**Kick-off memo: ultrasonic obstacle-avoiding robot car**

We run robotics classes in schools with our own equipment, and our technicians repair it. We need a small robot car that finds walls by ultrasound and steers clear of them by itself. Pupils aged ten and up program it. It should look friendly to them. Plan for 2,000 cars a year. It is a cheap product, and so must its spare parts be.

**Use**
- Smooth, level indoor floors, dry.
- At least 0.4 m/s, from a full charge to an empty one.
- Turns right round inside a lane 350 mm wide.
- Finds a flat wall from 50 mm to 2 m ahead, and stops without touching one met head-on.
- Two hours' driving on a charge, at an average draw of 4 W. Batteries are rechargeable and cannot be reached without a tool.

**Size and mass**
- Fits a storage compartment 230 mm long, 200 mm wide and 160 mm high, loose cables included.
- Under 550 g.

**Rough handling**
- A hand leans on the middle of the body with 50 N.
- A push of 30 N from the front, up to 90 mm above the floor.
- Pupils hold the wheels. A minute's jam must do no damage.

**Controller and sensors**
- Our lessons use the Arduino Uno R3 (68.6 x 53.3 mm, 7 to 12 V supply). Its USB socket must stay reachable with the car assembled.
- One switch stops the car. With it off, a USB lead must not be able to drive the wheels.
- Two spare sensor connections, and places to screw on pupils' own modules. A sensor lead in the wrong sensor connection must do no harm.

**Repair**
- A technician changes a motor, wheel, sensor or board with a screwdriver and small spanners, and solders nothing inside the car.

Processes and suppliers are open.

# The design

**What the brief comes down to**

The car weighs about 476 g, or 4.7 N. Three cases size it: 50 N down on the body, 30 N back at 90 mm height, and stalled motors. Two hours at 4 W needs 8 Wh.

**Turning in a 350 mm lane**

1. *Two driven wheels and a ball caster.* The car pivots about the middle of its axle. The nose tip, 146 mm ahead, is the farthest point, so it sweeps a 292 mm circle. A steered front axle on the same 105 mm wheelbase with 35° of lock sweeps about 480 mm. Four driven wheels would pivot too, but two more motors and wheels (127 g) in exchange for the 12 g caster give 591 g, which is too heavy.

2. *Fixed sensor.* A servo could swing the sensor, but it adds a gear train for pupils to strip. This car can turn to look.

**Speed, and keeping the nose down**

3. *Stock TT gear motors, 48:1, with 66 x 26 mm wheels.* They are cheap spares. At 6 V they turn at 200 rpm unloaded; 207 mm a turn gives 0.69 m/s. Reaching that in 0.4 s takes 0.476 kg x 0.69 / 0.4 = 0.82 N, or 14 mN m a wheel. The motor is rated for 20 and stalls at 80.

4. *Ramped starts and stops.* I estimate the centre of mass 28 mm ahead of the axle, so 4.7 N x 28 mm = 132 N mm holds the nose down. Both motors at stall react with 160 N mm and can lift it. The controller therefore ramps every start, stop and reversal over 0.4 s.

5. *Stopping.* The ranger is an HC-SR04, good for 20 mm to 4 m. The car brakes at 250 mm. The ramp uses 138 mm and the nose stands 12.5 mm ahead of the sensor, which leaves about 100 mm for delay.

**One flat deck that a hand can lean on**

6. *4 mm cast acrylic, laser cut.* It weighs about 88 g. At 3 mm it would be 22 g lighter, but a push on the face's ears could crack it. The angle and holder screws are 10 mm long and the face screw 14; 2 mm less would not fill their nuts. A 1.5 mm steel deck would weigh about 220 g and take the car to 608 g. A moulded tub needs a tool that 2,000 cheap cars a year hardly repay. Acrylic is brittle, so the two longest slots and the face's tab slots get fully round ends.

7. *Height and width.* The deck's underside is at 45 mm; the motor's strap hooks reach 44.75 mm. At 100 mm wide the deck clears each tyre by 5.5 mm.

8. *Lean.* With 50 N at y = 98 mm the caster carries 50 x 34/105 = 16 N. At the rear long slot, 34 mm of deck remains: 16.2 x 60.5 / 91 mm³ = 11 MPa, against about 70 at which acrylic breaks. For the slot's ends I estimate 32 MPa with the battery cover off, and less with it on.

9. *Motor angles, 1.5 mm S235, zinc plated.* Each rear wheel carries up to 18.5 N, 36 mm outboard of the angle: 666 N mm over two feet 16.8 mm wide in all gives 106 MPa on average, against a yield of 235. The acetal motor shaft sees about 290 N mm / 10.4 mm³ = 28 MPa where its flats begin, against a yield of about 65.

**A face that takes a push**

10. *Upright 3 mm acrylic plate.* The sensor's two cans are its eyes, and it has ears. Two 12 mm tabs enter the deck, and an M4 screw with a square nut holds it down. 30 N at 41 mm above the deck is 1,230 N mm; over the tabs' 36 mm³ that is 34 MPa. For the deck at the tab slots I estimate 35 MPa; at 3 mm thick it would see 63.

**Power, stalls and the switch**

11. *Two protected 18650 cells, 7.4 V, 2,000 mAh.* They hold 14.8 Wh. A 9 V block holds about half of the 8 Wh needed. They hang under the deck, as far forward as the caster allows. A screwed cover shuts them in. Its two side walls, 12 mm high, close the holder's side notches, through which a fingertip would otherwise touch the cells' sleeves.

12. *L293 bridge.* It drops about 1.8 V and the input diode 0.3 V, so fresh cells at 8.4 V leave the 6 V motors about 6.3 V. A cut-out drops both motors when the mean current passes 0.8 A and tries again a second later.

13. *Separate supply for the Uno.* A step-up converter on the shield gives it 8.6 V while the motors pull the battery down. Its diode keeps USB power off the motors.

14. *Board stack.* 7 mm feet, 1.6 mm board, 8.5 mm sockets and 2.5 mm header strips make 19.6 mm, so stock 20 mm posts carry the shield with 0.4 mm to spare. The USB socket faces the open tail.

**Cables**

- Ranger to shield: four wires. All three four-pin ports have ground and 5 V on the same end pins, so a wrong port never puts the 5 V supply on a signal pin.
- Driver to shield: six wires.
- Motor pairs come up through windows in the tail and run under the Uno.
- The battery pair is tied to the deck's left wing, which takes a pull, and ends in a 5.5 x 2.1 plug.

**Making**

- Deck, face: red acrylic, laser; the face 3 mm, the deck 4 mm. Slots for the tabs are 0.15 mm wider than the face's gauged sheet.
- Guard plate under the driver, battery cover and its two side walls: yellow acrylic, 2 mm, laser; the walls are glued to the cover.
- Motor angles: laser blank, bent on a brake, tumbled, zinc plated. One pattern fits both sides.
- Driver board, shield: 1.6 mm FR4, etched, placed and soldered.
- Bought: motors, wheels, caster, ranger, Uno, holder, cells, switch, posts, connectors, screws.

**Assembly**

1. Solder the motor leads and the battery harness on the bench, and glue the side walls to the battery cover.
2. Fit the seven upper posts to the deck.
3. Bolt motors to angles, and angles under the deck.
4. Fit the cover posts, holder and switch (nut 0.3 N m at most); tie the lead.
5. Glue the ranger into the face, then fit the face (screw 0.2 N m at most).
6. Hang the caster on two posts.
7. Plug the Uno under the shield and screw the shield down.
8. Fit guard plate, spacers and driver.
9. Fit wheels, then plug in the leads.
10. Load cells, close the cover, push in the power plug.

To change a motor, take off the wheel and two screws; the angle stays. Lift the shield to lay the new lead.

**Check against the brief**

| Target | Verdict |
|---|---|
| 0.4 m/s | To be tested: at 6.4 V the motors get 4.3 V, 143 rpm, 0.49 m/s before floor drag |
| 350 mm lane | Met, 292 mm |
| Wall from 50 mm to 2 m | Met by the ranger's rating, 20 mm to 4 m |
| Stops clear | To be tested with the control software |
| 2 h at 4 W | 14.8 / 4 = 3.7 h; the draw is to be tested |
| Batteries behind a tool | Met: two screws hold the cover, and its side walls close the holder's side notches |
| 230 x 200 x 160 mm | Met, about 200 x 173 x 142 with cable loops |
| 550 g | To be weighed: about 476 g estimated, nearer 516 g if every part has its listed mass, without the boards' chips |
| 50 N lean | To be tested; at most 32 MPa estimated in the deck; a palm also lands on the boards, 17.5 mm apart, whose strength is to be worked out |
| 30 N push | To be tested; 35 MPa estimated in the deck |
| One-minute jam | To be tested; near empty, one held motor draws 1 A x 4.3/6 = 0.72 A, under the 0.8 A cut-out, so each motor needs its own, lower trip |
| Uno, USB reach, switch | Met: 8.6 V is within 7 to 12 V, the USB socket faces the open tail, and the switch cuts the motors' only supply |
| Spare connections, module places | Met: two ports, slots in the deck; a lead in the wrong port is to be tested with each kind of sensor |
| Repair with screwdriver and spanners, no soldering in the car | Met if the sensor is changed together with its face, as one glued spare; spare motors come with leads on. A spare face must fit its deck's slots, so both need the face sheet's gauge marked |
| Friendly look | To be tested with pupils |
| Cheap | Not costed, the battery cover's side walls included; car and spares are to be priced |

**Weak spots, all open**

- The ears stand 53 mm above the deck. 30 N on their tips has about 30% more leverage than at 90 mm height and takes the deck's tab slots to 45 MPa. Broken acrylic can cut a pupil, which is why the deck is 4 mm thick: at 3 mm those slots would see 80 MPa. The face's tabs still have sharp roots: round them, then test the ears.
- The face's nut pocket has nearly sharp corners; an overtightened screw cracks it there. They need a larger radius, and the pocket more width so that the nut still lies flat.
- The sensor's cone of about 15° is narrower than the car close up, so it can miss a chair leg in front of a wheel. The software must turn the car to look.
- About 2.4 N on the tail's end lifts the nose; a skid has to go under the tail.
- The driver's rear corner beside the power plug has a nut but no post; work out how far the board bends there.
- The cells come out for charging, two screws each time. We must ask the buyer if that suits.
- The two motor plugs can be swapped, which makes the car drive backwards, unseeing, but harms no part. Mark them left and right.
- The cable loops can snag; shorten or tie them.

design.py (build123d, millimetres) builds the pieces and their assembly, and ends with product, the parts list, where each made piece names the folder of its shop programs. Its other words: bodies: what moves as one, the first standing still; joins: how the copies of a body hold; joints: a tree, each at 0 in the pose drawn; holds_by: the pair that keeps a setting, or hand, or load; couples: gears, screws, belts and cables; rolls: how it runs on the floor; cables: drawn only; order: each copy with the way it comes from, and how far; show: about six seconds of the product at work; along: threaded on before the wire is fixed; in_place: wound, tied or threaded where it sits; yearly: how many are made in a year; spec: the ratings, loads, sizes and flows of such a product; drives: what moves each axis. Part 1 of 2:

FILE: design.py
"""A two-wheeled robot car that steers clear of obstacles by ultrasound.

X runs across the car, Y from the front of the face to the rear, Z up from the floor. The car's right side is -X.
"""

import math

from build123d import *


UP = (Align.CENTER, Align.CENTER, Align.MIN)
DOWN = (Align.CENTER, Align.CENTER, Align.MAX)
SIDES = (-1, 1)  # right, left

# Fasteners
M3 = 3
M3_HOLE = 3.2
NUT_AF, NUT_H = 5.5, 2.4  # ISO 4032 M3
LOCK_NUT_H = 4  # ISO 10511 M3
M4, M4_HOLE = 4, 4.3
SQUARE_NUT_AF, SQUARE_NUT_H = 7, 2.2  # DIN 562 M4
SUNK_HEAD_D, SUNK_HEAD_H = 5.5, 1.5  # ISO 7046 M3
WAFER_HEAD_H = 1
POST_L, POST_AF = 20, 5
SPACER_D, SPACER_H = 5, 1.5

# Layout
WHEEL_D, WHEEL_W, TRACK = 66, 26, 137
AXLE_Y, AXLE_Z = 132, WHEEL_D / 2
SHEET, DECK_T = 3, 4  # cast acrylic of face and deck
DECK_Z = 45
DECK_TOP = DECK_Z + DECK_T
POST_TOP = DECK_TOP + POST_L
GEARBOX_X = 33.4  # inner face of each gearbox

# Deck
DECK_W = 100
DECK_L = 200
NOSE_Y, NOSE_W, NOSE_R, CHEEK_R = -14, 123, 90, 28
CHEEK_END = 18  # degrees past the nose's widest point
WAIST_Y, WAIST_R = 50, 22
WING_Y, WING_L, WING_OUT = 64.5, 19, 4
WING_WINDOW, WING_WINDOW_AT = (4, 9), (46, 63)
TAIL_R = 8
CORNER_R, SLOT_R = 3, 0.6
CASTER_Y, DRIVER_FRONT_Y, HOLDER_SLOT_Y = 27, 56.5, 73
LONG_SLOTS, LONG_SLOT_L = (46.5, 87.5), 66  # y, length
MIDDLE_SLOTS = [(-6.5, 11), (DRIVER_FRONT_Y, 32), (HOLDER_SLOT_Y, 32)]  # y, length
SIDE_SLOTS = [(9, 20, 41), (CASTER_Y, 15, 41), (DRIVER_FRONT_Y, 27, 38), (HOLDER_SLOT_Y, 27, 38), (168, 38, 46), (179, 27, 38)]  # y, from x, to x
PLUG_WINDOW, PLUG_WINDOW_AT = (6, 9), (18, 177)  # lets a motor's plug through, in the tail, which carries no load
LEAN_Y = 98  # where a hand can lean on the deck, between the two boards

# Face
FACE_W, FACE_H = 81, 35
EYE_UP, EYE_PITCH, EYE_HOLE = 25.2, 26, 16.3
LOBE_PITCH, LOBE_D = (75, 30), 11
EAR_W, EAR_PITCH, EAR_TOP = 11, 22, 53
FOOT_W, FOOT_R = 46, 4
TAB_W, TAB_PITCH = 12, 31  # they leave the deck a wide web on each side of the face's screw
TAB_T = SHEET  # set to each face sheet's gauged thickness before its faces and their decks are cut
TAB_PLAY = 0.15  # more than the laser scatters; tabs and screw share a push on the face
T_SLOT_W, T_SLOT_H, T_SLOT_R = M4_HOLE, 11, 1
POCKET_W, POCKET_H, POCKET_UP, POCKET_R = 7.4, 3, 6, 0.2

# HC-SR04 ultrasonic ranger
PCB = 1.6
RANGER_L, RANGER_W = 45, 20
CAN_D, CAN_L, CAN_MOUTH, CAN_OUT = 16, 12, 13, 1.5
MESH_PITCH, MESH_GAP = 1, 0.5
RANGER_SOCKET_UP = 6.5
RANGER_PINS = ("GND", "ECHO", "TRIGGER", "+5V")  # from -X to +X: the module stands with its pins up and its crystal down

# Rim of the TT wheel: Z is the axle, 0 at the inner edge
RIM_D, BEAD_W, BAND_UP, BAND_FILLET = 52, 3, 0.9, 0.45
BARREL_R, LIP_R, WEB_R = 24.5, 23.3, 20.5
WEB_Z, WEB_T = 22, 1.5
SPOKES, SPOKE_ROOT_W, SPOKE_TIP_W, SPOKE_TIP_Z, WINDOW_R = 5, 13, 6, 24.8, 5
DISH_R, DISH_DEPTH, RIM_WALL, RIM_FILLET = 8.3, 8, 1.8, 0.8
HUB_R, HUB_OUT = 4.6, 2.5
BOSS_R, BOSS_Z, WELL_R, WHEEL_SCREW_HOLE = 3.9, 23, 2.3, 2.4
RIB_T, RIB_H, SOCKET_PLAY = 1.2, 4, 0.1
DRAFT = 1
SLOPE = math.tan(math.radians(DRAFT))

# Tyre
CROWN_R, SHOULDER_R = 45, 3.5
TREAD_DEPTH, NOTCH_DEPTH, CARCASS_T = 0.9, 0.8, 1.8
BEAD_GRIP = 0.6  # stretch over the rim, a side
TREAD_ROWS, GROOVE_W, SIDE_GROOVE_AT = 24, 1.3, 7
CHEVRON_W, CHEVRON_RISE, SHOULDER_GAP = 2.4, 2.7, 2

# Caster: Z from the floor
BALL_D, BALL_PLAY = 12, 0.15
FLANGE_L, FLANGE_W, FLANGE_D, FLANGE_T, FLANGE_EDGE, FLANGE_R = 55, 14.5, 28, 2, 1.2, 4
FLANGE_TOP = DECK_Z - POST_L
CASTER_PITCH = 44
CUP_Z, CUP_R, CUP_WAIST, CUP_NECK, CUP_FLARE = 3.6, 7.3, (7.8, 14), (8.9, 20), (11.2, 22.7)  # radius, height
CAP_D, CAP_H = 12.4, 2
CAP_Z, CAP_SEAT_R, CAP_BORE_R, CAP_PLAY = 9.5, 6.6, 4.1, 0.1

# TT gear motor: Z is the output shaft, 0 at the inner face
BOX_W, BOX_T, BOX_FRONT, BOX_BACK, BOX_WALL, BOX_SPLIT = 22.5, 18.8, 11.3, -26.3, 1.2, 10.9
BOX_MID = BOX_T / 2
LUG_X, PEG_X, PEG_D, PEG_HOLE = 14.3, -11, 4, 4.5
NECK_D, NECK_T, NECK_END, HOOK_X = 21.6, 17.2, -37, -33
SHAFT_D, SHAFT_FLAT, SHAFT_OUT = 5.4, 3.7, 9
MOUNT_X, MOUNT_PITCH = -20.5, 17.5
CASE_SCREWS = [(-23.6, 5.2), (-23.6, -5.2)]
MOTOR_D, MOTOR_FLAT, MOTOR_CAN_END, MOTOR_END, MOTOR_TAIL = 20, 15, -46.8, -51, -52.2  # size 130
MOTOR_TAB_X, MOTOR_TAB_PITCH = -49, 8
MODULE, BACKLASH, PRESSURE_ANGLE, SHIFT = 0.5, 0.08, 20, 0.3
TEETH = {"motor": (8, 32), "first": (9, 36), "second": (18, 27), "third": (15, 30)}  # pinion, wheel: 48 to 1
PIN_X, PIN_D = -MODULE * sum(TEETH["first"]) / 2, 2
CROWN_PITCH_R, CROWN_TOP = MODULE * TEETH["motor"][1] / 2, 13.3

# Motor angle: X inboard from the gearbox, Z up, 0 at the deck's underside
ANGLE_T, ANGLE_BEND_R = 1.5, 1.5
ANGLE_W, ANGLE_H, ANGLE_FOOT, ANGLE_CORNER_R = 26, 25.5, 12, 2
TONGUE_W, TONGUE_GAP, RELIEF_W, RELIEF_DEPTH = 6.2, 0.3, 1.5, 4.5
FOOT_HOLE_X, FOOT_HOLE_PITCH = 8, 16
ANGLE_Y = AXLE_Y - MOUNT_X
ANGLE_SCREW_L = 10
MOTOR_SCREW_L = 25  # its wafer head stays over 2 clear of rim and tyre
ANGLE_HOLES = [(0, AXLE_Z - DECK_Z + s * MOUNT_PITCH / 2, M3_HOLE) for s in SIDES] + [(s * (PEG_X - MOUNT_X), AXLE_Z - DECK_Z, PEG_HOLE) for s in SIDES]
ANGLE_SCREWS = [(s * (GEARBOX_X - FOOT_HOLE_X), ANGLE_Y + k * FOOT_HOLE_PITCH / 2) for s in SIDES for k in SIDES]

# Driver board on its guard plate; the parts' places are from the board's middle
DRIVER_L, DRIVER_W, DRIVER_PITCH = 80, 33, (72, 25)
DRIVER_Y = DRIVER_FRONT_Y + DRIVER_PITCH[1] / 2
GUARD_T, GUARD_OVER, BOARD_R = 2, 0.5, 1
DRIVER_Z = POST_TOP + GUARD_T + SPACER_H
DRIVER_TOP = DRIVER_Z + PCB
DRIVER_HOLES = [(s * DRIVER_PITCH[0] / 2, DRIVER_Y + k * DRIVER_PITCH[1] / 2) for s, k in ((-1, -1), (1, -1), (1, 1), (-1, 1))]
DRIVER_POSTS, DRIVER_CORNER = DRIVER_HOLES[:3], DRIVER_HOLES[3]
JACK_AT = (-24.3, -4)
DRIVER_PORTS = {"right motor": (-6, -8, 0, 2), "left motor": (4, -8, 0, 2), "bus": (9.5, 12, 0, 6)}  # x, y, turn, pins
LEAD_CLIP = 1.2  # leads stand out under a board

# Shield, with the controller standing on the deck under it
SHIELD_L, SHIELD_W, SHIELD_PITCH, SHIELD_Y = 69, 72, (61, 60), 139
SHIELD_TOP = POST_TOP + PCB
SHIELD_POSTS = [(s * SHIELD_PITCH[0] / 2, SHIELD_Y + k * SHIELD_PITCH[1] / 2) for s in SIDES for k in SIDES]
SHIELD_PORTS = {"ranger": (1, -25.5, 90, 4), "bus": (8.5, -11, 90, 6), "I2C": (16.5, 8, 90, 4), "analogue": (8.5, 8, 90, 4)}
UNO_L, UNO_W, UNO_REAR = 68.6, 53.34, 34.5  # Arduino Uno R3
PIN_PITCH, PIN_D_HEADER, HEADER_H, UNO_SOCKET_H = 2.54, 0.64, 2.5, 8.5
UNO_ROWS = [(27.94, -24.13, 8), (50.8, -24.13, 6), (18.8, 24.13, 10), (45.72, 24.13, 8)]  # from the USB end, across, pins
UNO_HOLES, UNO_TAIL = [(-24.1, 14), (24.1, 15.3), (-19, 66), (8.9, 66)], 1.5  # across, from the USB end
UNO_SHIFT = -5  # from the shield's middle: its rear supports stand between the motor angles' nuts
SUPPORT_D, SUPPORT_H, SUPPORT_BARB_D, SUPPORT_BARB_H, SUPPORT_SLIT = 5, 7, 3.9, 2.5, 1
UNO_TOP = DECK_TOP + SUPPORT_H + PCB  # its sockets end 0.4 under the header strips, so the shield seats on its posts

# JST XH connectors
XH_PITCH, XH_ENDS, XH_W, XH_H, XH_OFF, XH_WALL, XH_FLOOR, XH_MATED, XH_HOLE = 2.5, 4.9, 5.75, 7, -0.525, 0.8, 2, 9.8, 0.95
XH_CRIMP = 8  # where a wire's insulation ends

# Barrel jack and plug, 5.5 x 2.1: the plug enters from -X
JACK_FRONT, JACK_L, JACK_W, JACK_H, JACK_AXIS, JACK_DEEP, JACK_PIN = 13.7, 14.5, 9, 11, 6.5, 9, 2.1
JACK_SLOT, JACK_LEGS = (3, 1), [(0, 0, 90), (-6, 0, 90), (-3, -4.7, 0)]  # x, y, turn of the slot
BARREL_D, BARREL_L = 5.5, 12
GRIP_D, GRIP_L, GRIP_RIBS, CONE_L, CONE_FLATS, CONE_TAPER, BOOT_D, PLUG_L = 9.6, 18, 6, 5, 8, 12, 6.4, 36

# Battery and main switch
HOLDER_L, HOLDER_W, HOLDER_H, HOLDER_WALL = 77, 41, 20, 1.5
COVER_PITCH, COVER_EAR_R, COVER_CORNER_R = 85, 4.5, 2  # the cover is cut from the guard plate's sheet
COVER_WALL_L, COVER_WALL_H, COVER_WALL_GAP = 50, 12, 0.5  # the walls, from the same sheet, reach past the holder's finger notches
COVER_W = HOLDER_W + 2 * (COVER_WALL_GAP + GUARD_T)
HOLDER_Y = LONG_SLOTS[0] + COVER_PITCH / 2  # as far forward as the caster lets it
HOLDER_HOLES = [(0, s * (HOLDER_Y - HOLDER_SLOT_Y)) for s in SIDES]
CELL_D, CELL_L, CELL_PITCH, CELL_END, BAY_W = 18.4, 68, 20, 35.5, 19  # protected 18650
CELL_DOWN = HOLDER_H - BAY_W / 2
SWITCH_AT, SWITCH_HOLE, SWITCH_CASE, SWITCH_COVER_T = (40, 37), 6.2, (13.2, 7.9, 9.7), 0.6  # M6 toggle switch
BUSH_D, BUSH_PITCH, BUSH_L, BUSH_NUT_AF, BUSH_NUT_H = 6, 0.75, 9, 8, 2
LEVER_L, LEVER_ROOT_D, LEVER_TIP_D, LEVER_BALL_D, SWITCH_PIVOT, SWITCH_TILT = 10.5, 2, 3, 4.3, 6.9, 12.5
SWITCH_TAB, SWITCH_TAB_PITCH = (0.8, 2, 4.2), 4.7

# Wires
RIBBON_D, PAIR_D = 1.1, 1.4
TIE_W, TIE_T, TIE_HEAD = 2.5, 1, (5, 4.7, 3.6)
TIE_FROM, TIE_TO = WING_WINDOW_AT[0] + WING_WINDOW[0] / 2, DECK_W / 2 + WING_OUT  # round the left wing, through its window
SLEEVE_L, SLEEVE_T = 18, 0.25
SLEEVES = [((-8, 10.5, 96), (-17, 6.5, -0.2), (0, 0, -1)), ((-11, 103, 101), (9.5, 7, -13), (-0.1, 1, 0.4))]  # start, along, across

HOLDER_SCREWS = [(x, HOLDER_Y + y) for x, y in HOLDER_HOLES]
CASTER_POSTS = [(s * CASTER_PITCH / 2, CASTER_Y) for s in SIDES]
COVER_POSTS = [(0, HOLDER_Y + s * COVER_PITCH / 2) for s in SIDES]
COVER_Z = DECK_Z - POST_L - GUARD_T
SOCKET_FLOOR = GEARBOX_X + BOX_T + SHAFT_OUT - (TRACK - WHEEL_W) / 2  # where the shaft ends in the rim


def polar(radius, degrees):
    return Vector(radius, 0).rotate(Axis.Z, degrees)


# ---------------------------------------------------------------- Cut from sheet


def make_deck():
    side, cheek_x = DECK_W / 2, NOSE_W / 2 - CHEEK_R
    blend = math.degrees(math.asin(cheek_x / (NOSE_R - CHEEK_R)))
    nose_centre = Vector(0, NOSE_Y + NOSE_R)
    cheek_centre = nose_centre + polar(NOSE_R - CHEEK_R, blend - 90)
    cheek_end = cheek_centre + polar(CHEEK_R, CHEEK_END)
    wing_front, wing_rear, tail = (side, WING_Y - WING_L / 2), (side, WING_Y + WING_L / 2), NOSE_Y + DECK_L
    with BuildPart() as deck:
        with BuildSketch() as plan:
            with BuildLine():
                CenterArc(nose_centre, NOSE_R, -90, blend)
                CenterArc(cheek_centre, CHEEK_R, blend - 90, 90 - blend + CHEEK_END)
                RadiusArc(cheek_end, (side, WAIST_Y), WAIST_R)
                Line((side, WAIST_Y), wing_front)
                ThreePointArc(wing_front, (side + WING_OUT, WING_Y), wing_rear)
                Polyline(wing_rear, (side, tail), (0, tail), (0, NOSE_Y))
            make_face()
            corners = (cheek_end, Vector(wing_front), Vector(wing_rear))
            fillet([v for v in plan.vertices() if any((Vector(v) - c).length < 0.01 for c in corners)], CORNER_R)
            fillet(plan.vertices().group_by(Axis.Y)[-1].sort_by(Axis.X)[-1], TAIL_R)
            for y, inner, outer in SIDE_SLOTS:
                with Locations(((inner + outer) / 2, y)):
                    RectangleRounded(outer - inner, M3_HOLE, SLOT_R, mode=Mode.SUBTRACT)
            with Locations(WING_WINDOW_AT):
                RectangleRounded(*WING_WINDOW, SLOT_R, mode=Mode.SUBTRACT)
            with Locations(PLUG_WINDOW_AT):
                RectangleRounded(*PLUG_WINDOW, SLOT_R, mode=Mode.SUBTRACT)
            with Locations((TAB_PITCH / 2, SHEET / 2)):  # takes a tab of the face; a push on the face bends the deck here, so its ends are fully round
                SlotCenterToCenter(TAB_W, TAB_T + TAB_PLAY, mode=Mode.SUBTRACT)
            mirror(about=Plane.YZ)
            for y, length in MIDDLE_SLOTS:
                with Locations((0, y)):
                    RectangleRounded(length, M3_HOLE, SLOT_R, mode=Mode.SUBTRACT)
            with Locations(*[(0, y) for y in LONG_SLOTS]):  # they lie across the span, so their ends are fully round
                SlotOverall(LONG_SLOT_L, M3_HOLE, mode=Mode.SUBTRACT)
            with Locations(DRIVER_POSTS[2], HOLDER_SCREWS[1], COVER_POSTS[1], *SHIELD_POSTS, *ANGLE_SCREWS):
                Circle(M3_HOLE / 2, mode=Mode.SUBTRACT)
            with Locations((0, SHEET / 2)):
                Circle(M4_HOLE / 2, mode=Mode.SUBTRACT)
            with Locations(SWITCH_AT):  # for the M6 bush of a toggle switch
                Circle(SWITCH_HOLE / 2, mode=Mode.SUBTRACT)
        extrude(amount=DECK_T)
    return deck.part


def make_face_plate():
    standing = (Align.CENTER, Align.MIN)
    with BuildPart() as plate:
        with BuildSketch() as outline:
            with Locations((0, EYE_UP)):
                Rectangle(FACE_W, FACE_H)
                with GridLocations(*LOBE_PITCH, 2, 2):
                    Circle(LOBE_D / 2)
            with Locations(*[(s * EAR_PITCH / 2, EAR_TOP - EAR_W) for s in SIDES]):
                SlotOverall(2 * EAR_W, EAR_W, rotation=90)
            Rectangle(FOOT_W, EYE_UP, align=standing)
            fillet([v for v in outline.vertices() if math.isclose(abs(v.X), FOOT_W / 2) and v.Y > 1], FOOT_R)
            with Locations(*[(s * TAB_PITCH / 2, -DECK_T) for s in SIDES]):
                Rectangle(TAB_W, DECK_T, align=standing)
            with Locations((0, EYE_UP)):
                with GridLocations(*LOBE_PITCH, 2, 2):
                    Circle(M3_HOLE / 2, mode=Mode.SUBTRACT)
                with GridLocations(EYE_PITCH, 0, 2, 1):  # for the cans of an HC-SR04
                    Circle(EYE_HOLE / 2, mode=Mode.SUBTRACT)
            RectangleRounded(T_SLOT_W, 2 * T_SLOT_H, T_SLOT_R, mode=Mode.SUBTRACT)
            with Locations((0, POCKET_UP)):  # for a square nut DIN 562 M4
                RectangleRounded(POCKET_W, POCKET_H, POCKET_R, align=standing, mode=Mode.SUBTRACT)
        extrude(amount=SHEET)
    return plate.part


def make_guard_plate():
    with BuildPart() as plate:
        with BuildSketch():
            RectangleRounded(DRIVER_L + 2 * GUARD_OVER, DRIVER_W + 2 * GUARD_OVER, SLOT_R)
            with GridLocations(*DRIVER_PITCH, 2, 2):
                Circle(M3_HOLE / 2, mode=Mode.SUBTRACT)
        extrude(amount=GUARD_T)
    return plate.part


def make_battery_cover():
    """Shuts the cells in. It also clamps the holder under the deck, where that splints the rear long slot"""
    with BuildPart() as cover:
        with BuildSketch() as outline:
            RectangleRounded(COVER_W, HOLDER_L, COVER_CORNER_R)
            SlotCenterToCenter(COVER_PITCH, 2 * COVER_EAR_R, rotation=90)
            fillet([v for v in outline.vertices() if math.isclose(abs(v.X), COVER_EAR_R) and math.isclose(abs(v.Y), HOLDER_L / 2)], CORNER_R)
            with GridLocations(0, COVER_PITCH, 1, 2):
                Circle(M3_HOLE / 2, mode=Mode.SUBTRACT)
        extrude(amount=GUARD_T)
    return cover.part


def make_cover_wall():
    """Stands on the battery cover and keeps fingertips out of the holder's side notches"""
    with BuildPart() as wall:
        with BuildSketch():
            Rectangle(COVER_WALL_L, COVER_WALL_H, align=(Align.CENTER, Align.MIN))
        extrude(amount=GUARD_T)
    return wall.part


def make_motor_angle():
    with BuildPart() as angle:
        with BuildSketch(Plane.XZ) as section:
            Polygon((0, 0), (0, -ANGLE_H), (ANGLE_T, -ANGLE_H), (ANGLE_T, -ANGLE_T), (ANGLE_FOOT, -ANGLE_T), (ANGLE_FOOT, 0), align=None)
            fillet(section.vertices().sort_by_distance((0, 0))[0], ANGLE_BEND_R + ANGLE_T)
            fillet(section.vertices().sort_by_distance((ANGLE_T, -ANGLE_T))[0], ANGLE_BEND_R)
        extrude(amount=ANGLE_W / 2, both=True)
        across = angle.edges().filter_by(Axis.X).group_by(Axis.Z)[0] + angle.edges().filter_by(Axis.Z).group_by(Axis.X)[-1]
        fillet(across, ANGLE_CORNER_R)
        with BuildSketch(Plane.YZ):  # the two feet leave room for the upper nut
            Rectangle(TONGUE_W + 2 * RELIEF_W, 2 * (ANGLE_BEND_R + ANGLE_T))
            with GridLocations(TONGUE_W + RELIEF_W, 0, 2, 1):
                SlotOverall(2 * RELIEF_DEPTH, RELIEF_W, rotation=90)
        extrude(amount=ANGLE_FOOT, mode=Mode.SUBTRACT)
        with Locations((ANGLE_T / 2, 0, -TONGUE_GAP)):
            Box(ANGLE_T, TONGUE_W, RELIEF_DEPTH, align=DOWN)
        with BuildSketch(Plane.YZ):  # screws and peg of a TT gear motor, on either hand
            for y, z, diameter in ANGLE_HOLES:
                with Locations((y, z)):
                    Circle(diameter / 2)
        extrude(amount=ANGLE_T, mode=Mode.SUBTRACT)
        with Locations(*[(FOOT_HOLE_X, s * FOOT_HOLE_PITCH / 2) for s in SIDES]):
            Cylinder(M3_HOLE / 2, ANGLE_T, align=DOWN, mode=Mode.SUBTRACT)
    return angle.part


# ---------------------------------------------------------------- Bought: wheel and caster


def make_rim():
    seat, band, lean = RIM_D / 2, RIM_D / 2 + BAND_UP, SLOPE * BEAD_W
    band_end, dish_z = WHEEL_W - BEAD_W, WHEEL_W - DISH_DEPTH
    cup_r, cup_z, well_z = DISH_R + RIM_WALL, dish_z - RIM_WALL, SOCKET_FLOOR + RIM_WALL
    with BuildPart() as rim:
        with BuildSketch(Plane.XZ):  # the star, still a full disc
            Polygon((cup_r - 1, WEB_Z), (BARREL_R, WEB_Z), (BARREL_R, SPOKE_TIP_Z), (LIP_R, SPOKE_TIP_Z), (cup_r, WHEEL_W), (cup_r - 1, WHEEL_W), align=None)
        revolve(axis=Axis.Z)
        with BuildSketch(Plane.XY.offset(WEB_Z)) as windows:
            Circle(BARREL_R + 1)
            with PolarLocations(0, SPOKES):
                Polygon((0, -SPOKE_ROOT_W / 2), (seat, -SPOKE_TIP_W / 2), (seat, SPOKE_TIP_W / 2), (0, SPOKE_ROOT_W / 2), align=None, mode=Mode.SUBTRACT)
            fillet([v for v in windows.vertices() if Vector(v).length < WEB_R], WINDOW_R)
        extrude(amount=WHEEL_W - WEB_Z, taper=-3 * DRAFT, mode=Mode.SUBTRACT)
        with BuildSketch(Plane.XZ) as section:
            Polygon(  # barrel: the tyre's beads sit on each side of the band
                (BARREL_R, 0), (seat - 0.4, 0), (seat - lean, 0.4), (seat, BEAD_W), (band, BEAD_W), (band - SLOPE * (band_end - BEAD_W), band_end), (seat, band_end),
                (seat - lean, WHEEL_W - 0.4), (seat - 0.4, WHEEL_W), (LIP_R + 0.4, WHEEL_W), (LIP_R + lean, WHEEL_W - 0.4), (LIP_R, WEB_Z + WEB_T), (WEB_R, WEB_Z + WEB_T),
                (WEB_R, WEB_Z), (BARREL_R - SLOPE * WEB_Z, WEB_Z), align=None)
            Polygon(  # hub, dish and the screw's well
                (0, -HUB_OUT), (HUB_R, -HUB_OUT), (HUB_R + SLOPE * (cup_z + HUB_OUT), cup_z), (cup_r - 1.2, cup_z), (cup_r - 0.2, cup_z + 1), (cup_r, WEB_Z), (cup_r, WHEEL_W),
                (DISH_R, WHEEL_W), (DISH_R - 0.3, dish_z), (BOSS_R + 0.3, dish_z), (BOSS_R, BOSS_Z), (WELL_R + SLOPE * (BOSS_Z - well_z), BOSS_Z), (WELL_R, well_z), (0, well_z), align=None)
            inside = [(BARREL_R, WEB_Z), (LIP_R, WEB_Z + WEB_T), (HUB_R, cup_z), (DISH_R, dish_z), (BOSS_R, dish_z)]
            fillet([section.vertices().sort_by_distance(corner)[0] for corner in inside], RIM_FILLET)
            fillet([section.vertices().sort_by_distance((seat, z))[0] for z in (BEAD_W, band_end)], BAND_FILLET)
        revolve(axis=Axis.Z)
        with BuildSketch(Plane.XY.offset(WEB_Z)):  # a rib behind each spoke
            with PolarLocations((cup_r + BARREL_R) / 2, SPOKES):
                Rectangle(BARREL_R - cup_r + 2, RIB_T)
        extrude(amount=-RIB_H, taper=DRAFT)
        with BuildSketch(Plane.XY.offset(-HUB_OUT)):  # socket for a TT motor's shaft, 5.4 with two flats
            Circle((SHAFT_D + SOCKET_PLAY) / 2)
            Rectangle(SHAFT_FLAT + SOCKET_PLAY, 2 * SHAFT_D, mode=Mode.INTERSECT)
        extrude(amount=HUB_OUT + SOCKET_FLOOR, mode=Mode.SUBTRACT)
        chamfer(rim.faces().sort_by(Axis.Z)[0].inner_wires()[0].edges(), 0.8)
        Cylinder(WHEEL_SCREW_HOLE / 2, WHEEL_W, align=UP, mode=Mode.SUBTRACT)
    return rim.part


def tyre_section(under, side=0.0):
    """The tyre's section inside a crown that lies `under` the tread and walls that lie `side` inside its sides."""
    crown, half = CROWN_R - under, WHEEL_W / 2 - side
    edge = WHEEL_D / 2 - CROWN_R + math.sqrt(crown**2 - half**2)
    bore, middle = RIM_D / 2 - BEAD_GRIP, WHEEL_W / 2
    with BuildSketch() as section:
        with BuildLine():
            ThreePointArc((edge, middle - half), (WHEEL_D / 2 - under, middle), (edge, middle + half))
            Polyline((edge, middle + half), (bore, middle + half), (bore, middle - half), (edge, middle - half))
        make_face()
        fillet(section.vertices().group_by(Axis.X)[-1], max(SHOULDER_R - under, 1))
        if not under:
            chamfer(section.vertices().group_by(Axis.X)[0], BEAD_GRIP)
    return section.sketch


def make_tyre():
    middle = WHEEL_W / 2
    with BuildPart() as carcass:
        with BuildSketch(Plane.XZ):
            add(tyre_section(NOTCH_DEPTH, -0.1))
        revolve(axis=Axis.Z)
    with BuildPart() as gaps:  # the cross grooves of one row: a chevron, and a notch in each shoulder
        with BuildSketch(Plane.YZ.offset(RIM_D / 2 + 1)):
            for s in SIDES:
                inner, outer = middle + s * GROOVE_W / 4, middle + s * (SIDE_GROOVE_AT - GROOVE_W / 4)
                with Locations((0, (outer + inner) / 2)):
                    rise, run = (CHEVRON_RISE + CHEVRON_W) / 2, abs(outer - inner) / 2
                    corners = [(rise, -s * run), (CHEVRON_W - rise, s * run), (-rise, s * run), (rise - CHEVRON_W, -s * run)]
                    Polygon(*corners[::s], align=None)
                with Locations((-CHEVRON_RISE / 2, middle + s * (SIDE_GROOVE_AT + middle / 2 + GROOVE_W / 4))):
                    Rectangle(SHOULDER_GAP, middle)
        extrude(amount=WHEEL_D / 2)
        add(carcass.part, mode=Mode.SUBTRACT)
    with BuildPart() as tyre:
        with BuildSketch(Plane.XZ):
            add(tyre_section(0))
            with Locations(*[(WHEEL_D / 2, middle + k * SIDE_GROOVE_AT) for k in (-1, 0, 1)]):
                Rectangle(SHOULDER_R * 2, GROOVE_W, mode=Mode.SUBTRACT)
            add(tyre_section(TREAD_DEPTH, BEAD_W / 2))
            add(tyre_section(TREAD_DEPTH + CARCASS_T, BEAD_W - 0.1), mode=Mode.SUBTRACT)
        revolve(axis=Axis.Z)
        with PolarLocations(0, TREAD_ROWS):
            add(gaps.part, mode=Mode.SUBTRACT)
    return tyre.part


def make_caster_cup():
    centre, bowl = BALL_D / 2, BALL_D / 2 + BALL_PLAY
    mouth, under = math.sqrt(bowl**2 - (centre - CUP_Z) ** 2), FLANGE_TOP - FLANGE_T
    bore = CAP_SEAT_R + CAP_PLAY
    with BuildPart() as cup:
        with BuildSketch(Plane.XY.offset(under)):
            RectangleRounded(FLANGE_L, FLANGE_W, FLANGE_R)
            with GridLocations(CASTER_PITCH, 0, 2, 1):
                Circle(M3_HOLE / 2, mode=Mode.SUBTRACT)
        extrude(amount=FLANGE_T)
        with BuildSketch(Plane.XZ) as outside:
            with BuildLine():
                Polyline(CUP_WAIST, (CUP_R, CUP_Z), (0, CUP_Z), (0, FLANGE_TOP), (FLANGE_D / 2, FLANGE_TOP), (FLANGE_D / 2, FLANGE_TOP - FLANGE_EDGE), CUP_FLARE)
                RadiusArc(CUP_FLARE, CUP_NECK, -4)
                RadiusArc(CUP_NECK, CUP_WAIST, -30)
            make_face()
            fillet(outside.vertices().group_by(Axis.Y)[0].sort_by(Axis.X)[-1], 1.2)
        revolve(axis=Axis.Z)
        with BuildSketch(Plane.XZ):  # the ball drops in from above and stays behind the lip
            with BuildLine():
                Polyline((mouth, CUP_Z), (0, CUP_Z), (0, FLANGE_TOP), (bore + SLOPE / 2 * (FLANGE_TOP - CAP_Z), FLANGE_TOP), (bore, CAP_Z), (bowl + 0.05, CAP_Z), (bowl, centre))
                RadiusArc((bowl, centre), (mouth, CUP_Z), bowl)
            make_face()
        revolve(axis=Axis.Z, mode=Mode.SUBTRACT)
    return cup.part


def make_caster_cap():
    seat = BALL_D / 2 * (1 + math.sqrt(2))  # apex of the 90 degree cone that bears, greased, on the ball
    top, slope = FLANGE_TOP + CAP_H, SLOPE / 2
    with BuildPart() as cap:
        with BuildSketch(Plane.XZ) as section:
            Polygon(
                (seat - CAP_Z, CAP_Z), (CAP_SEAT_R - 0.15, CAP_Z), (CAP_SEAT_R, CAP_Z + 0.5), (CAP_SEAT_R + slope * (FLANGE_TOP - CAP_Z - 0.5), FLANGE_TOP), (CAP_D / 2, FLANGE_TOP),
                (CAP_D / 2, top), (0, top), (0, FLANGE_TOP), (CAP_BORE_R - SLOPE * (FLANGE_TOP - CAP_Z), FLANGE_TOP), (CAP_BORE_R, seat - CAP_BORE_R), align=None)
            fillet(section.vertices().group_by(Axis.Y)[-1].sort_by(Axis.X)[-1], 0.6)
            fillet(section.vertices().sort_by_distance((CAP_BORE_R, FLANGE_TOP))[0], 1)
            fillet(section.vertices().sort_by_distance((CAP_D / 2, FLANGE_TOP))[0], 0.4)
        revolve(axis=Axis.Z)
    return cap.part


# ---------------------------------------------------------------- Circuit boards


def xh_pins(count):
    return [((k - (count - 1) / 2) * XH_PITCH, 0) for k in range(count)]


def uno_pins():
    return [(x, UNO_REAR - start - k * PIN_PITCH) for start, x, count in UNO_ROWS for k in range(count)]


def bare_board(length, width, pitch, ports):
    with BuildSketch() as board:
        RectangleRounded(length, width, BOARD_R)
        with GridLocations(*pitch, 2, 2):
            Circle(M3_HOLE / 2, mode=Mode.SUBTRACT)
        for x, y, turn, count in ports.values():
            with Locations(Location((x, y), turn)), Locations(*xh_pins(count)):
                Circle(XH_HOLE / 2, mode=Mode.SUBTRACT)
    return board.sketch


def make_driver_board():
    with BuildPart() as board:
        with BuildSketch():
            add(bare_board(DRIVER_L, DRIVER_W, DRIVER_PITCH, DRIVER_PORTS))
            with Locations(JACK_AT), Locations(*[Location((x, y), turn) for x, y, turn in JACK_LEGS]):
                SlotOverall(*JACK_SLOT, mode=Mode.SUBTRACT)
        extrude(amount=PCB)
    return board.part


def make_shield():
    with BuildPart() as board:
        with BuildSketch():
            add(bare_board(SHIELD_L, SHIELD_W, SHIELD_PITCH, SHIELD_PORTS))
            with Locations((0, UNO_SHIFT)), Locations(*uno_pins()):  # Arduino Uno R3 headers
                Circle(0.5, mode=Mode.SUBTRACT)
        extrude(amount=PCB)
    return board.part


# ---------------------------------------------------------------- Bought: TT gear motor


def gear_outline(teeth, shift=0.0, gap_first=False):
    """Involute teeth, with a tooth or a gap on +X."""
    pitch, alpha = MODULE * teeth / 2, math.radians(PRESSURE_ANGLE)
    base, tip, root = pitch * math.cos(alpha), pitch + MODULE * (0.9 + shift), pitch - MODULE * (1.2 - shift)
    involute = lambda angle: math.tan(angle) - angle
    at_pitch = (math.pi / 2 + 2 * shift * math.tan(alpha)) / teeth - BACKLASH / (2 * pitch)
    half = lambda r: math.degrees(at_pitch + involute(alpha) - involute(math.acos(min(base / r, 1))))
    start, step = max(base, root), 360 / teeth
    edges = []
    for k in range(teeth):
        middle = (k + gap_first / 2) * step
        for s in SIDES:
            edges.append(Edge.make_three_point_arc(*[polar(r, middle + s * half(r)) for r in (start, (start + tip) / 2, tip)]))
            if root < start:
                edges.append(Edge.make_line(polar(root, middle + s * half(root)), polar(start, middle + s * half(start))))
        edges.append(Edge.make_line(polar(tip, middle - half(tip)), polar(tip, middle + half(tip))))
        edges.append(Edge.make_line(polar(root, middle + half(root)), polar(root, middle + step - half(root))))
    outline = Face(Wire(edges))
    return outline if outline.normal_at().Z > 0 else -outline


def along_motor(x):
    """The plane across the motor's axis at x; its X is the gearbox's Y."""
    return Plane.YZ.offset(x).shift_origin((x, 0, BOX_MID))


def flatted(diameter, flats):
    with BuildSketch() as outline:
        Circle(diameter / 2)
        Rectangle(diameter, flats, mode=Mode.INTERSECT)
    return outline.sketch


def gearbox_half(keep):
    length, centre = BOX_FRONT - BOX_BACK, (BOX_FRONT + BOX_BACK) / 2
    mounts = [(MOUNT_X, s * MOUNT_PITCH / 2) for s in SIDES]
    with BuildPart() as case:
        with Locations((centre, 0)):
            Box(length, BOX_W, BOX_T, align=UP)
        fillet(case.edges().filter_by(Axis.Z).group_by(Axis.X)[-1], 5)
        chamfer(case.faces().sort_by(Axis.Z)[0].edges() + case.faces().sort_by(Axis.Z)[-1].edges(), 0.4)
        with BuildSketch(along_motor(BOX_BACK)):
            add(flatted(NECK_D, NECK_T))
        extrude(amount=NECK_END - BOX_BACK)
        with BuildSketch(Plane.XY.offset(BOX_SPLIT)):  # front lug and the strap's hooks
            with Locations((LUG_X - 1, 0)):
                RectangleRounded(7.4, 5.4, 1.5)
            with Locations((LUG_X, 0)):
                Circle(M3 / 2, mode=Mode.SUBTRACT)
            with Locations((HOOK_X, 0)):
                Rectangle(2, NECK_D + 1.9)
        extrude(amount=2 * (BOX_MID - BOX_SPLIT))
        with Locations((PEG_X, 0)):
            Cylinder(PEG_D / 2, 2, align=DOWN)
        with Locations((0, 0, BOX_T)):
            Cylinder(4.5, 0.4, align=UP)
        with BuildSketch(along_motor(BOX_BACK)):  # the motor's seat
            add(flatted(MOTOR_D, MOTOR_FLAT))
        extrude(amount=NECK_END - BOX_BACK, mode=Mode.SUBTRACT)
        with BuildSketch(Plane.XY.offset(BOX_WALL)):  # room for the gears
            with Locations((centre, 0)):
                RectangleRounded(length - 2 * BOX_WALL, BOX_W - 2 * BOX_WALL, 3.8)
            with Locations(*[(BOX_BACK, s * BOX_W / 2) for s in SIDES]):
                Rectangle(11, 12, mode=Mode.SUBTRACT)
            with Locations(*mounts):
                Circle(2.3, mode=Mode.SUBTRACT)
            with Locations(*CASE_SCREWS):
                Circle(2.1, mode=Mode.SUBTRACT)
        extrude(amount=BOX_T - 2 * BOX_WALL, mode=Mode.SUBTRACT)
        for x, radius, low, high in ((0, 4, BOX_WALL, 2), (0, 4, BOX_SPLIT, BOX_T), (PIN_X, 2.2, BOX_WALL, 2), (PIN_X, 2.2, CROWN_TOP + 0.1, BOX_T)):  # bearings
            with Locations((x, 0, low)):
                Cylinder(radius, high - low, align=UP)
        with Locations((PIN_X, 0, BOX_SPLIT)):  # the crown gear passes close by the shaft
            Cylinder(CROWN_PITCH_R + 1, CROWN_TOP + 0.1 - BOX_SPLIT, align=UP, mode=Mode.SUBTRACT)
        Cylinder(SHAFT_D / 2 + 0.05, 3 * BOX_T, mode=Mode.SUBTRACT)
        with Locations(*mounts):
            Cylinder(M3 / 2 + 0.05, 3 * BOX_T, mode=Mode.SUBTRACT)
        with Locations((PIN_X, 0, BOX_MID)):
            Cylinder(PIN_D / 2, BOX_T - BOX_WALL, mode=Mode.SUBTRACT)
        with Locations(along_motor(BOX_BACK)):
            Cylinder(3, 2, align=UP, mode=Mode.SUBTRACT)
        with Locations(*[(x, y, BOX_T) for x, y in CASE_SCREWS]):
            CounterBoreHole(1, 1.7, 2, 14)
        split(bisect_by=Plane.XY.offset(BOX_SPLIT), keep=keep)
    return case.part


def make_gearbox_case():
    return gearbox_half(Keep.BOTTOM)


def make_gearbox_cover():
    return gearbox_half(Keep.TOP)


def make_gearbox_screws():
    with BuildPart() as screws:
        with Locations(*[(x, y, BOX_T - 2) for x, y in CASE_SCREWS]):
            Cylinder(1, 10, align=DOWN)
            Cylinder(1.6, 1.4, align=UP)
        with Locations(*[(x, y, BOX_T - 0.6) for x, y in CASE_SCREWS]):
            Box(2, 0.5, 1.6, mode=Mode.SUBTRACT)
            Box(0.5, 2, 1.6, mode=Mode.SUBTRACT)
    return screws.part


def make_gear_pin():
    with BuildPart() as pin:
        with Locations((PIN_X, 0, BOX_MID)):
            Cylinder(PIN_D / 2, BOX_T - BOX_WALL)
        chamfer(pin.edges().filter_by(GeomType.CIRCLE), 0.2)
    return pin.part


def make_crown_gear():
    teeth, tip, root = TEETH["motor"][1], 11.1, 12.2
    with BuildPart() as tooth:
        with BuildSketch(Plane.YZ.offset(CROWN_PITCH_R - 0.3)):
            Polygon((-0.19, tip), (0.19, tip), (0.59, root), (-0.59, root), align=None)
        extrude(amount=0.65)
    with BuildPart() as gear:
        with Locations((PIN_X, 0, root)):
            Cylinder(CROWN_PITCH_R + 0.4, CROWN_TOP - root, align=UP)
            Cylinder(1.6, 5.6, align=DOWN)
        with BuildSketch(Plane.XY.offset(root)), Locations((PIN_X, 0)):
            add(gear_outline(TEETH["first"][0], SHIFT))
        extrude(amount=-3.9)
        with Locations((PIN_X, 0)):
            Cylinder(PIN_D / 2 + 0.04, BOX_T, align=UP, mode=Mode.SUBTRACT)
            with PolarLocations(0, teeth, 180 / teeth):
                add(tooth.part)
    return gear.part


def stepped_gear(x, bore, pinion, wheel, low, step, high):
    with BuildPart() as gear:
        for outline, start, end in ((pinion, low, step), (wheel, step, high)):
            with BuildSketch(Plane.XY.offset(start)), Locations((x, 0)):
                add(outline)
                Circle(bore / 2, mode=Mode.SUBTRACT)
            extrude(amount=end - start)
    return gear.part


def make_second_gear():  # turns freely on the output shaft
    return stepped_gear(0, SHAFT_D + 0.1, gear_outline(TEETH["second"][0]), gear_outline(TEETH["first"][1], -SHIFT, True), 4.5, 8.6, 10.6)


def make_third_gear():
    return stepped_gear(PIN_X, PIN_D + 0.08, gear_outline(TEETH["third"][0]), gear_outline(TEETH["second"][1], 0, True), 2.1, 4.7, 6.5)


def make_output_shaft():
    with BuildPart() as shaft:
        with BuildSketch(Plane.XY.offset(-SHAFT_OUT)):
            add(flatted(SHAFT_D, SHAFT_FLAT), rotation=90)
        extrude(amount=BOX_T + 2 * SHAFT_OUT)
        chamfer(shaft.faces().sort_by(Axis.Z)[0].edges() + shaft.faces().sort_by(Axis.Z)[-1].edges(), 0.3)
        Cylinder(SHAFT_D / 2, BOX_T + 0.5, align=UP)
        with BuildSketch(Plane.XY.offset(2.1)):
            add(gear_outline(TEETH["third"][1], 0, True))
        extrude(amount=2.3)
        with Locations((0, 0, -SHAFT_OUT), (0, 0, BOX_T + SHAFT_OUT)):
            Cylinder(0.85, 14, mode=Mode.SUBTRACT)  # pilot hole for the wheel's screw
    return shaft.part


def make_motor_can():
    with BuildPart() as can:
        with BuildSketch(along_motor(BOX_BACK)):
            add(flatted(MOTOR_D, MOTOR_FLAT))
        extrude(amount=MOTOR_CAN_END - BOX_BACK)
        with BuildSketch(along_motor(BOX_BACK - 0.6)):  # between the two magnets
            Circle(6.7)
            Rectangle(9, MOTOR_FLAT - 1)
        extrude(amount=MOTOR_CAN_END - BOX_BACK, mode=Mode.SUBTRACT)
        with Locations(along_motor(BOX_BACK)):
            Cylinder(3, 1.6, align=UP)
            Cylinder(1.03, 4, mode=Mode.SUBTRACT)
    return can.part


def make_motor_end_cap():
    with BuildPart() as cap:
        with BuildSketch(along_motor(MOTOR_CAN_END)):
            add(flatted(MOTOR_D, MOTOR_FLAT))
        extrude(amount=MOTOR_END - MOTOR_CAN_END)
        fillet(cap.faces().sort_by(Axis.X)[0].edges(), 0.8)
        with Locations(along_motor(MOTOR_END)):
            Cylinder(5, MOTOR_END - MOTOR_TAIL, align=DOWN)
            Cylinder(1.03, 6, mode=Mode.SUBTRACT)
        with Locations(along_motor(MOTOR_CAN_END)):
            Cylinder(6.5, 3.2, align=DOWN, mode=Mode.SUBTRACT)
        add(make_motor_brushes(), mode=Mode.SUBTRACT)
    return cap.part


def make_motor_brushes():
    with BuildPart() as brushes:
        with BuildSketch(Plane.YZ.offset(MOTOR_TAB_X)):  # each runs from its solder tab to the commutator
            with BuildLine():
                Polyline((MOTOR_TAB_PITCH / 2, -0.6), (MOTOR_TAB_PITCH / 2, 4.5), (2.15, 7.5), (2.15, BOX_MID + 1))
                offset(amount=0.15, side=Side.BOTH)
            make_face()
            mirror(about=Plane.YZ)
        extrude(amount=0.8, both=True)
    return brushes.part


def make_motor_rotor():
    with BuildPart() as rotor:
        with Locations(along_motor(MOTOR_TAIL)):
            Cylinder(1, PIN_X - CROWN_PITCH_R + 1.2 - MOTOR_TAIL, align=UP)
        with Locations(along_motor(MOTOR_CAN_END - 3.1)):
            Cylinder(2, 6, align=UP)  # commutator
        with Locations(along_motor(BOX_BACK - 0.7)):
            Cylinder(2, 3, align=DOWN)  # thrust collar
        with Locations(along_motor(BOX_BACK - 10)):
            Cylinder(4.8, 15)  # windings
            Cylinder(6.3, 9)  # three poles
            with PolarLocations(6, 3):
                Box(2.2, 1.6, 9, mode=Mode.SUBTRACT)
    return rotor.part


def make_motor_pinion():
    with BuildPart() as pinion:
        with BuildSketch(along_motor(PIN_X - CROWN_PITCH_R + 1.2)):
            add(gear_outline(TEETH["motor"][0], SHIFT))
            Circle(1, mode=Mode.SUBTRACT)
        extrude(amount=-4)
    return pinion.part


def make_motor_strap():
    front, thick = HOOK_X + 2.5, 0.8
    with BuildPart() as strap:
        with BuildSketch(Plane.XY.offset(BOX_MID)):
            with Locations((MOTOR_TAIL - thick, 0)):
                RectangleRounded(50, NECK_D + 2 * thick, 3, align=(Align.MIN, Align.CENTER))
            with Locations((MOTOR_TAIL, 0)):
                RectangleRounded(50, NECK_D, 3 - thick, align=(Align.MIN, Align.CENTER), mode=Mode.SUBTRACT)
            with Locations((front, 0)):
                Rectangle(50, 50, align=(Align.MIN, Align.CENTER), mode=Mode.SUBTRACT)
        extrude(amount=2.7, both=True)
        with Locations((HOOK_X, 0, BOX_MID)):
            Box(2, 2 * NECK_D, 3.2, mode=Mode.SUBTRACT)  # windows on the hooks
        with Locations(along_motor(MOTOR_TAIL)):
            Cylinder(1.5, 3, mode=Mode.SUBTRACT)
    return strap.part


# ---------------------------------------------------------------- Bought: ranger and controller


def make_ranger_board():
    with BuildPart() as board:
        with BuildSketch():
            Rectangle(RANGER_L, RANGER_W)
            with GridLocations(RANGER_L - 4, RANGER_W - 3.5, 2, 2):
                Circle(0.9, mode=Mode.SUBTRACT)
        extrude(amount=-PCB)
    return board.part


def make_ranger_chips():
    with BuildPart() as chips:
        with BuildSketch(Plane.XY.offset(-PCB)):
            with GridLocations(15, 0, 3, 1):
                Rectangle(3.9, 8.7)
            with GridLocations(15, 3, 2, 5):
                Rectangle(1.6, 0.8)
        extrude(amount=-1.4)
    return chips.part


def make_ranger_crystal():
    with BuildPart() as crystal:
        with BuildSketch(), Locations((0, -7.3)):
            SlotOverall(10, 3.8)
        extrude(amount=3.4)
    return crystal.part


def make_ranger_can():
    radius = CAN_D / 2
    with BuildPart() as can:
        with BuildSketch(Plane.XZ) as section:  # shell with its rolled lip, and the horn on the piezo disc
            Polygon((0, 0), (radius, 0), (radius, CAN_L), (CAN_MOUTH / 2, CAN_L), (CAN_MOUTH / 2, CAN_L - 0.5), (radius - 0.5, CAN_L - 0.5), (radius - 0.5, 1),
                    (1, 1), (1, 7), (3.6, 9), (3.4, 9.2), (0, 7.4), align=None)
            fillet(section.vertices().group_by(Axis.Y)[-1].sort_by(Axis.X)[-1], 0.5)
        revolve(axis=Axis.Z)
    return can.part


def make_ranger_mesh():
    radius, top, count = CAN_D / 2 - 0.5, CAN_L - 0.5, round(CAN_MOUTH / MESH_PITCH)
    weave = GridLocations(MESH_PITCH, MESH_PITCH, count, count).local_locations
    with BuildPart() as mesh:
        with BuildSketch(Plane.XZ):
            Polygon((1.2, 1), (radius, 1), (radius, top), (0, top), (0, top - 0.2), (radius - 0.5, top - 0.2), (radius - 0.5, 2), (1.2, 2), align=None)
        revolve(axis=Axis.Z)
        with Locations(Location((0, 0, top), 30)), Locations(*[spot for spot in weave if spot.position.length < (CAN_MOUTH - MESH_GAP) / 2]):
            Box(MESH_GAP, MESH_GAP, 1, mode=Mode.SUBTRACT)
    return mesh.part


def uno_rows():
    with BuildSketch() as rows:
        for start, x, count in UNO_ROWS:
            with Locations((x, UNO_REAR - start - (count - 1) * PIN_PITCH / 2)):
                Rectangle(PIN_PITCH, count * PIN_PITCH)
    return rows.sketch


def make_controller_board():
    half, front = UNO_W / 2, UNO_REAR - UNO_L
    with BuildPart() as board:
        with BuildSketch():
            Polygon((half, UNO_REAR), (-half, UNO_REAR), (-half, front + 2.5), (-24.1, front + 2.5), (-21.6, front), (11.2, front), (13.7, front + 2.5), (25.1, front + 2.5), (half, front + 4), align=None)
            with Locations(*[(x, UNO_REAR - y) for x, y in UNO_HOLES]):
                Circle(M3_HOLE / 2, mode=Mode.SUBTRACT)
        extrude(amount=-PCB)
    return board.part


def make_controller_parts():
    with BuildPart() as parts:
        with BuildSketch():
            add(uno_rows())
        extrude(amount=UNO_SOCKET_H)
        with Locations(*[(x, y, UNO_SOCKET_H) for x, y in uno_pins()]):
            Cylinder(PIN_D_HEADER / 2, 6.5, align=DOWN, mode=Mode.SUBTRACT)
        for x, y, size in ((-10.3, -12, (10, 35.5, 7)), (-19, UNO_REAR - 4.8, (9, 13.2, 10.8)), (-9, 26.5, (6.5, 3.5, 1.7)), (8, 15, (5, 5, 1))):  # ATmega328P, jack, regulator, USB bridge
            with Locations((x, y)):
                Box(*size, align=UP)
        with Locations(Location((-19, UNO_REAR + 1.8, JACK_AXIS), (90, 0, 0))):
            Cylinder(3.1, JACK_DEEP, align=UP, mode=Mode.SUBTRACT)
    return parts.part


def make_controller_cans():
    with BuildPart() as cans:
        with Locations((11.4, UNO_REAR - 1.8)):  # USB B socket
            Box(12, 16.2, 10.8, align=UP)
        with Locations((11.4, UNO_REAR + 6.3, 5.4)):
            Box(8.5, 17, 7.8, mode=Mode.SUBTRACT)
        with Locations((-17.5, 16.5), (-17.5, 9.5)):
            Cylinder(3.1, 5.5, align=UP)
        with BuildSketch(), Locations((0, 15.5)):
            SlotOverall(11, 4.5, rotation=90)
        extrude(amount=3.5)
        with Locations(*[(x, y, -PCB) for x, y in uno_pins()]):  # solder tails
            Cylinder(PIN_D_HEADER / 2, UNO_TAIL, align=DOWN)
    return cans.part


def make_board_support():  # snaps into a hole of the controller and stands on the deck
    peg, barb = M3_HOLE / 2 - 0.05, SUPPORT_BARB_D / 2
    with BuildPart() as support:
        with BuildSketch(Plane.XZ):
            Polygon((0, -SUPPORT_H), (SUPPORT_D / 2, -SUPPORT_H), (SUPPORT_D / 2, 0), (peg, 0), (peg, PCB), (barb, PCB), (barb / 2, PCB + SUPPORT_BARB_H), (0, PCB + SUPPORT_BARB_H), align=None)
        revolve(axis=Axis.Z)
        with Locations((0, 0, -SUPPORT_H / 2)):
            Box(SUPPORT_SLIT, SUPPORT_D, 2 * SUPPORT_H, align=UP, mode=Mode.SUBTRACT)
    return support.part


def make_header_strips():
    with BuildPart() as strips:
        with BuildSketch():
            add(uno_rows())
            with Locations(*uno_pins()):
                Circle(PIN_D_HEADER / 2, mode=Mode.SUBTRACT)
        extrude(amount=-HEADER_H)
    return strips.part


def make_header_pins():
    with BuildPart() as pins:
        with Locations(*[(x, y, PCB + LEAD_CLIP) for x, y in uno_pins()]):
            Cylinder(PIN_D_HEADER / 2, PCB + LEAD_CLIP + HEADER_H + 6, align=DOWN)
    return pins.part


# ---------------------------------------------------------------- Bought: connectors


def xh_keys(count):
    return [(s * (count - 1) * XH_PITCH / 2, XH_OFF + (XH_W - XH_WALL) / 2, XH_FLOOR + 1) for s in SIDES]

def make_xh_socket(count, tail=PCB + LEAD_CLIP):
    length = (count - 1) * XH_PITCH + XH_ENDS
    with BuildPart() as socket:
        with Locations((0, XH_OFF)):
            Box(length, XH_W, XH_H, align=UP)
        with Locations((0, XH_OFF, XH_FLOOR)):
            Box(length - 2 * XH_WALL, XH_W - 2 * XH_WALL, XH_H, align=UP, mode=Mode.SUBTRACT)
        with Locations(*xh_keys(count)):
            Box(1.2, XH_WALL, XH_H, align=UP, mode=Mode.SUBTRACT)
        with Locations((0, 0, -tail)), Locations(*xh_pins(count)):
            Cylinder(PIN_D_HEADER / 2, XH_H + tail, align=UP)
    return socket.part


def make_xh_plug(count):
    length = (count - 1) * XH_PITCH + XH_ENDS
    with BuildPart() as plug:
        with Locations((0, XH_OFF, XH_FLOOR)):
            Box(length - 2 * XH_WALL, XH_W - 2 * XH_WALL, XH_MATED - XH_FLOOR, align=UP)
        chamfer(plug.faces().sort_by(Axis.Z)[0].edges(), 0.3)
        with Locations(*xh_keys(count)):
            Box(0.9, XH_WALL, XH_H - XH_FLOOR, align=UP)
        with Locations((0, XH_OFF, XH_MATED)):  # lip to pull it by
            Box(length, XH_W - 2 * XH_WALL, 0.9, align=DOWN)
        with Locations(*xh_pins(count)):
            Cylinder(PIN_D_HEADER / 2, XH_H + 0.3, align=UP, mode=Mode.SUBTRACT)
            with Locations((0, 0, XH_CRIMP)):
                Box(1.9, 1.9, XH_H, align=UP, mode=Mode.SUBTRACT)
    return plug.part


def across_jack(x):
    return Plane.YZ.offset(x).shift_origin((x, 0, JACK_AXIS))


def make_jack_body():
    with BuildPart() as body:
        with Locations((-JACK_FRONT, 0)):
            Box(3.5, JACK_W, JACK_H, align=(Align.MIN, Align.CENTER, Align.MIN))
            Box(JACK_L, JACK_W, JACK_AXIS, align=(Align.MIN, Align.CENTER, Align.MIN))
        with Locations(across_jack(-JACK_FRONT)):
            Cylinder(4.1, JACK_L, align=UP)
            Cylinder(3.2, JACK_DEEP, align=UP, mode=Mode.SUBTRACT)
    return body.part


def make_jack_contacts():
    with BuildPart() as contacts:
        with Locations(across_jack(JACK_DEEP - JACK_FRONT)):
            Cylinder(JACK_PIN / 2, JACK_DEEP - 1, align=DOWN)
        fillet(contacts.edges().group_by(Axis.X)[0], 0.6)
        with BuildSketch(), Locations(*[Location((x, y), turn) for x, y, turn in JACK_LEGS]):  # legs in their solder
            SlotOverall(JACK_SLOT[0] - 0.1, JACK_SLOT[1] - 0.1)
        extrude(amount=-PCB - LEAD_CLIP)
        with Locations(JACK_LEGS[2][:2]):
            Box(2.4, 0.4, 3.6, align=UP)
    return contacts.part


def make_plug_barrel():
    with BuildPart() as barrel:
        Cylinder(BARREL_D / 2, BARREL_L, align=DOWN)
        chamfer(barrel.edges().sort_by(Axis.Z)[0], 0.4)
        with Locations((0, 0, -BARREL_L)):
            Cylinder(JACK_PIN / 2, JACK_DEEP, align=UP, mode=Mode.SUBTRACT)
        Cylinder(2, GRIP_L - 3, align=UP)  # solder lugs
    return barrel.part


def make_plug_grip():
    radius, boot = GRIP_D / 2, BOOT_D / 2
    with BuildPart() as grip:
        with BuildSketch(Plane.XZ) as section:
            Polygon((2, 0), (radius, 0), (radius, GRIP_L), (boot, GRIP_L), (boot, GRIP_L + CONE_L), (boot - 0.2, PLUG_L), (2, PLUG_L), align=None)
            fillet(section.vertices().group_by(Axis.Y)[0].sort_by(Axis.X)[-1], 1.2)
        revolve(axis=Axis.Z)
        with BuildSketch(Plane.XY.offset(GRIP_L)):  # the taper to the boot has flats
            RegularPolygon(radius, CONE_FLATS, rotation=180 / CONE_FLATS)
        extrude(amount=CONE_L, taper=CONE_TAPER)
        Cylinder(2, PLUG_L, align=UP, mode=Mode.SUBTRACT)
        with BuildSketch(mode=Mode.PRIVATE) as rib:  # four pads of finger ribs
            Circle(radius + 0.6)
            with PolarLocations(radius + 1, 4, 45):
                Rectangle(3, 3.4, mode=Mode.SUBTRACT)
            Circle(radius - 0.5, mode=Mode.SUBTRACT)
        for k in range(GRIP_RIBS):
            extrude(Pos(0, 0, GRIP_L - 0.6 - k * 1.1) * rib.sketch, amount=0.55)
        for k in range(4):  # slots that let the boot bend
            with Locations(Location((0, 0, GRIP_L + CONE_L + 1.8 + k * 2.8), (0, 0, 90 * k))), GridLocations(BOOT_D, 0, 2, 1):
                Box(2.8, BOOT_D, 1.2, mode=Mode.SUBTRACT)
    return grip.part


def make_marker_sleeve():
    with BuildPart() as sleeve:
        with BuildSketch():
            SlotOverall(4 * RIBBON_D + 0.2 + 2 * SLEEVE_T, RIBBON_D + 0.2 + 2 * SLEEVE_T)
            SlotOverall(4 * RIBBON_D + 0.2, RIBBON_D + 0.2, mode=Mode.SUBTRACT)
        extrude(amount=SLEEVE_L)
    return sleeve.part


def make_cable_tie():  # drawn tight round the wing and the pair under it, its tail cut flush; Z = 0 is the deck's underside
    length, _, height = TIE_HEAD
    span = TIE_TO - TIE_FROM
    with BuildPart() as tie:
        with Locations((0, 0, DECK_T + height / 2)):
            Box(*TIE_HEAD)
            fillet(tie.edges().filter_by(Axis.Z), length / 5)
            fillet(tie.faces().sort_by(Axis.Z)[-1].edges(), TIE_T / 3)
            Box(2 * TIE_T, TIE_W + 0.6, height, mode=Mode.SUBTRACT)
            Box(TIE_T, TIE_W, height)
        with BuildSketch(Plane.XZ), Locations((0, (DECK_T - PAIR_D) / 2)):
            RectangleRounded(span + 2 * TIE_T, DECK_T + PAIR_D + 2 * TIE_T, TIE_T)
            Rectangle(span, DECK_T + PAIR_D, mode=Mode.SUBTRACT)
        extrude(amount=TIE_W / 2, both=True)
    return tie.part


# ---------------------------------------------------------------- Bought: battery and switch; the holder hangs from Z = 0


def along_cell(side, y):
    """The plane across a cell's axis at y, looking toward its plus end; the left cell's plus is at the front."""
    return Plane((side * CELL_PITCH / 2, y, -CELL_DOWN), x_dir=(1, 0, 0), z_dir=(0, -side, 0))


def make_holder_tray():
    with BuildPart() as tray:
        Box(HOLDER_W, HOLDER_L, HOLDER_H, align=DOWN)
        fillet(tray.edges().filter_by(Axis.Z), 1)
        with Locations((0, 0, -HOLDER_WALL)):
            Box(CELL_PITCH + BAY_W, HOLDER_L - 2 * HOLDER_WALL, HOLDER_H, align=DOWN, mode=Mode.SUBTRACT)
            Box(CELL_PITCH - BAY_W, HOLDER_L - 2 * HOLDER_WALL, CELL_D * 0.6, align=DOWN)
        with Locations(*[along_cell(s, 0) for s in SIDES]):  # a trough for each cell, which may be 18.6 across (IEC)
            Cylinder(BAY_W / 2 - 0.1, HOLDER_L - 2 * HOLDER_WALL, mode=Mode.SUBTRACT)
        with Locations((0, 0, -CELL_DOWN)), GridLocations(0, 28, 1, 2):  # finger notches, which leave a springy clip between them
            Box(2 * HOLDER_W, 14, HOLDER_H, align=DOWN, mode=Mode.SUBTRACT)
        with BuildSketch(Plane.XZ):  # each clip's barb closes over its cell
            wall = (CELL_PITCH + BAY_W) / 2
            Polygon((wall, -CELL_DOWN - 1), (wall - 1.3, -CELL_DOWN - 5), (wall, -HOLDER_H + 1), align=None)
            mirror(about=Plane.YZ)
        extrude(amount=7, both=True)
        with Locations(*[Location((x, y, -HOLDER_WALL), (180, 0, 0)) for x, y in HOLDER_HOLES]):  # between the cells, in gaps of the rib
            Cylinder(SUNK_HEAD_D / 2 + 1, HOLDER_H, align=UP, mode=Mode.SUBTRACT)
            CounterSinkHole(M3_HOLE / 2, M3 / 2 + SUNK_HEAD_H, HOLDER_WALL, counter_sink_angle=90)
        add(holder_lugs(), mode=Mode.SUBTRACT)
    return tray.part


def holder_lugs():
    with BuildPart() as lugs:
        with Locations(*[(s * CELL_PITCH / 2, -HOLDER_L / 2, -CELL_DOWN) for s in SIDES]):
            Box(2.5, 2 * HOLDER_WALL + 0.4, 0.4)
    return lugs.part
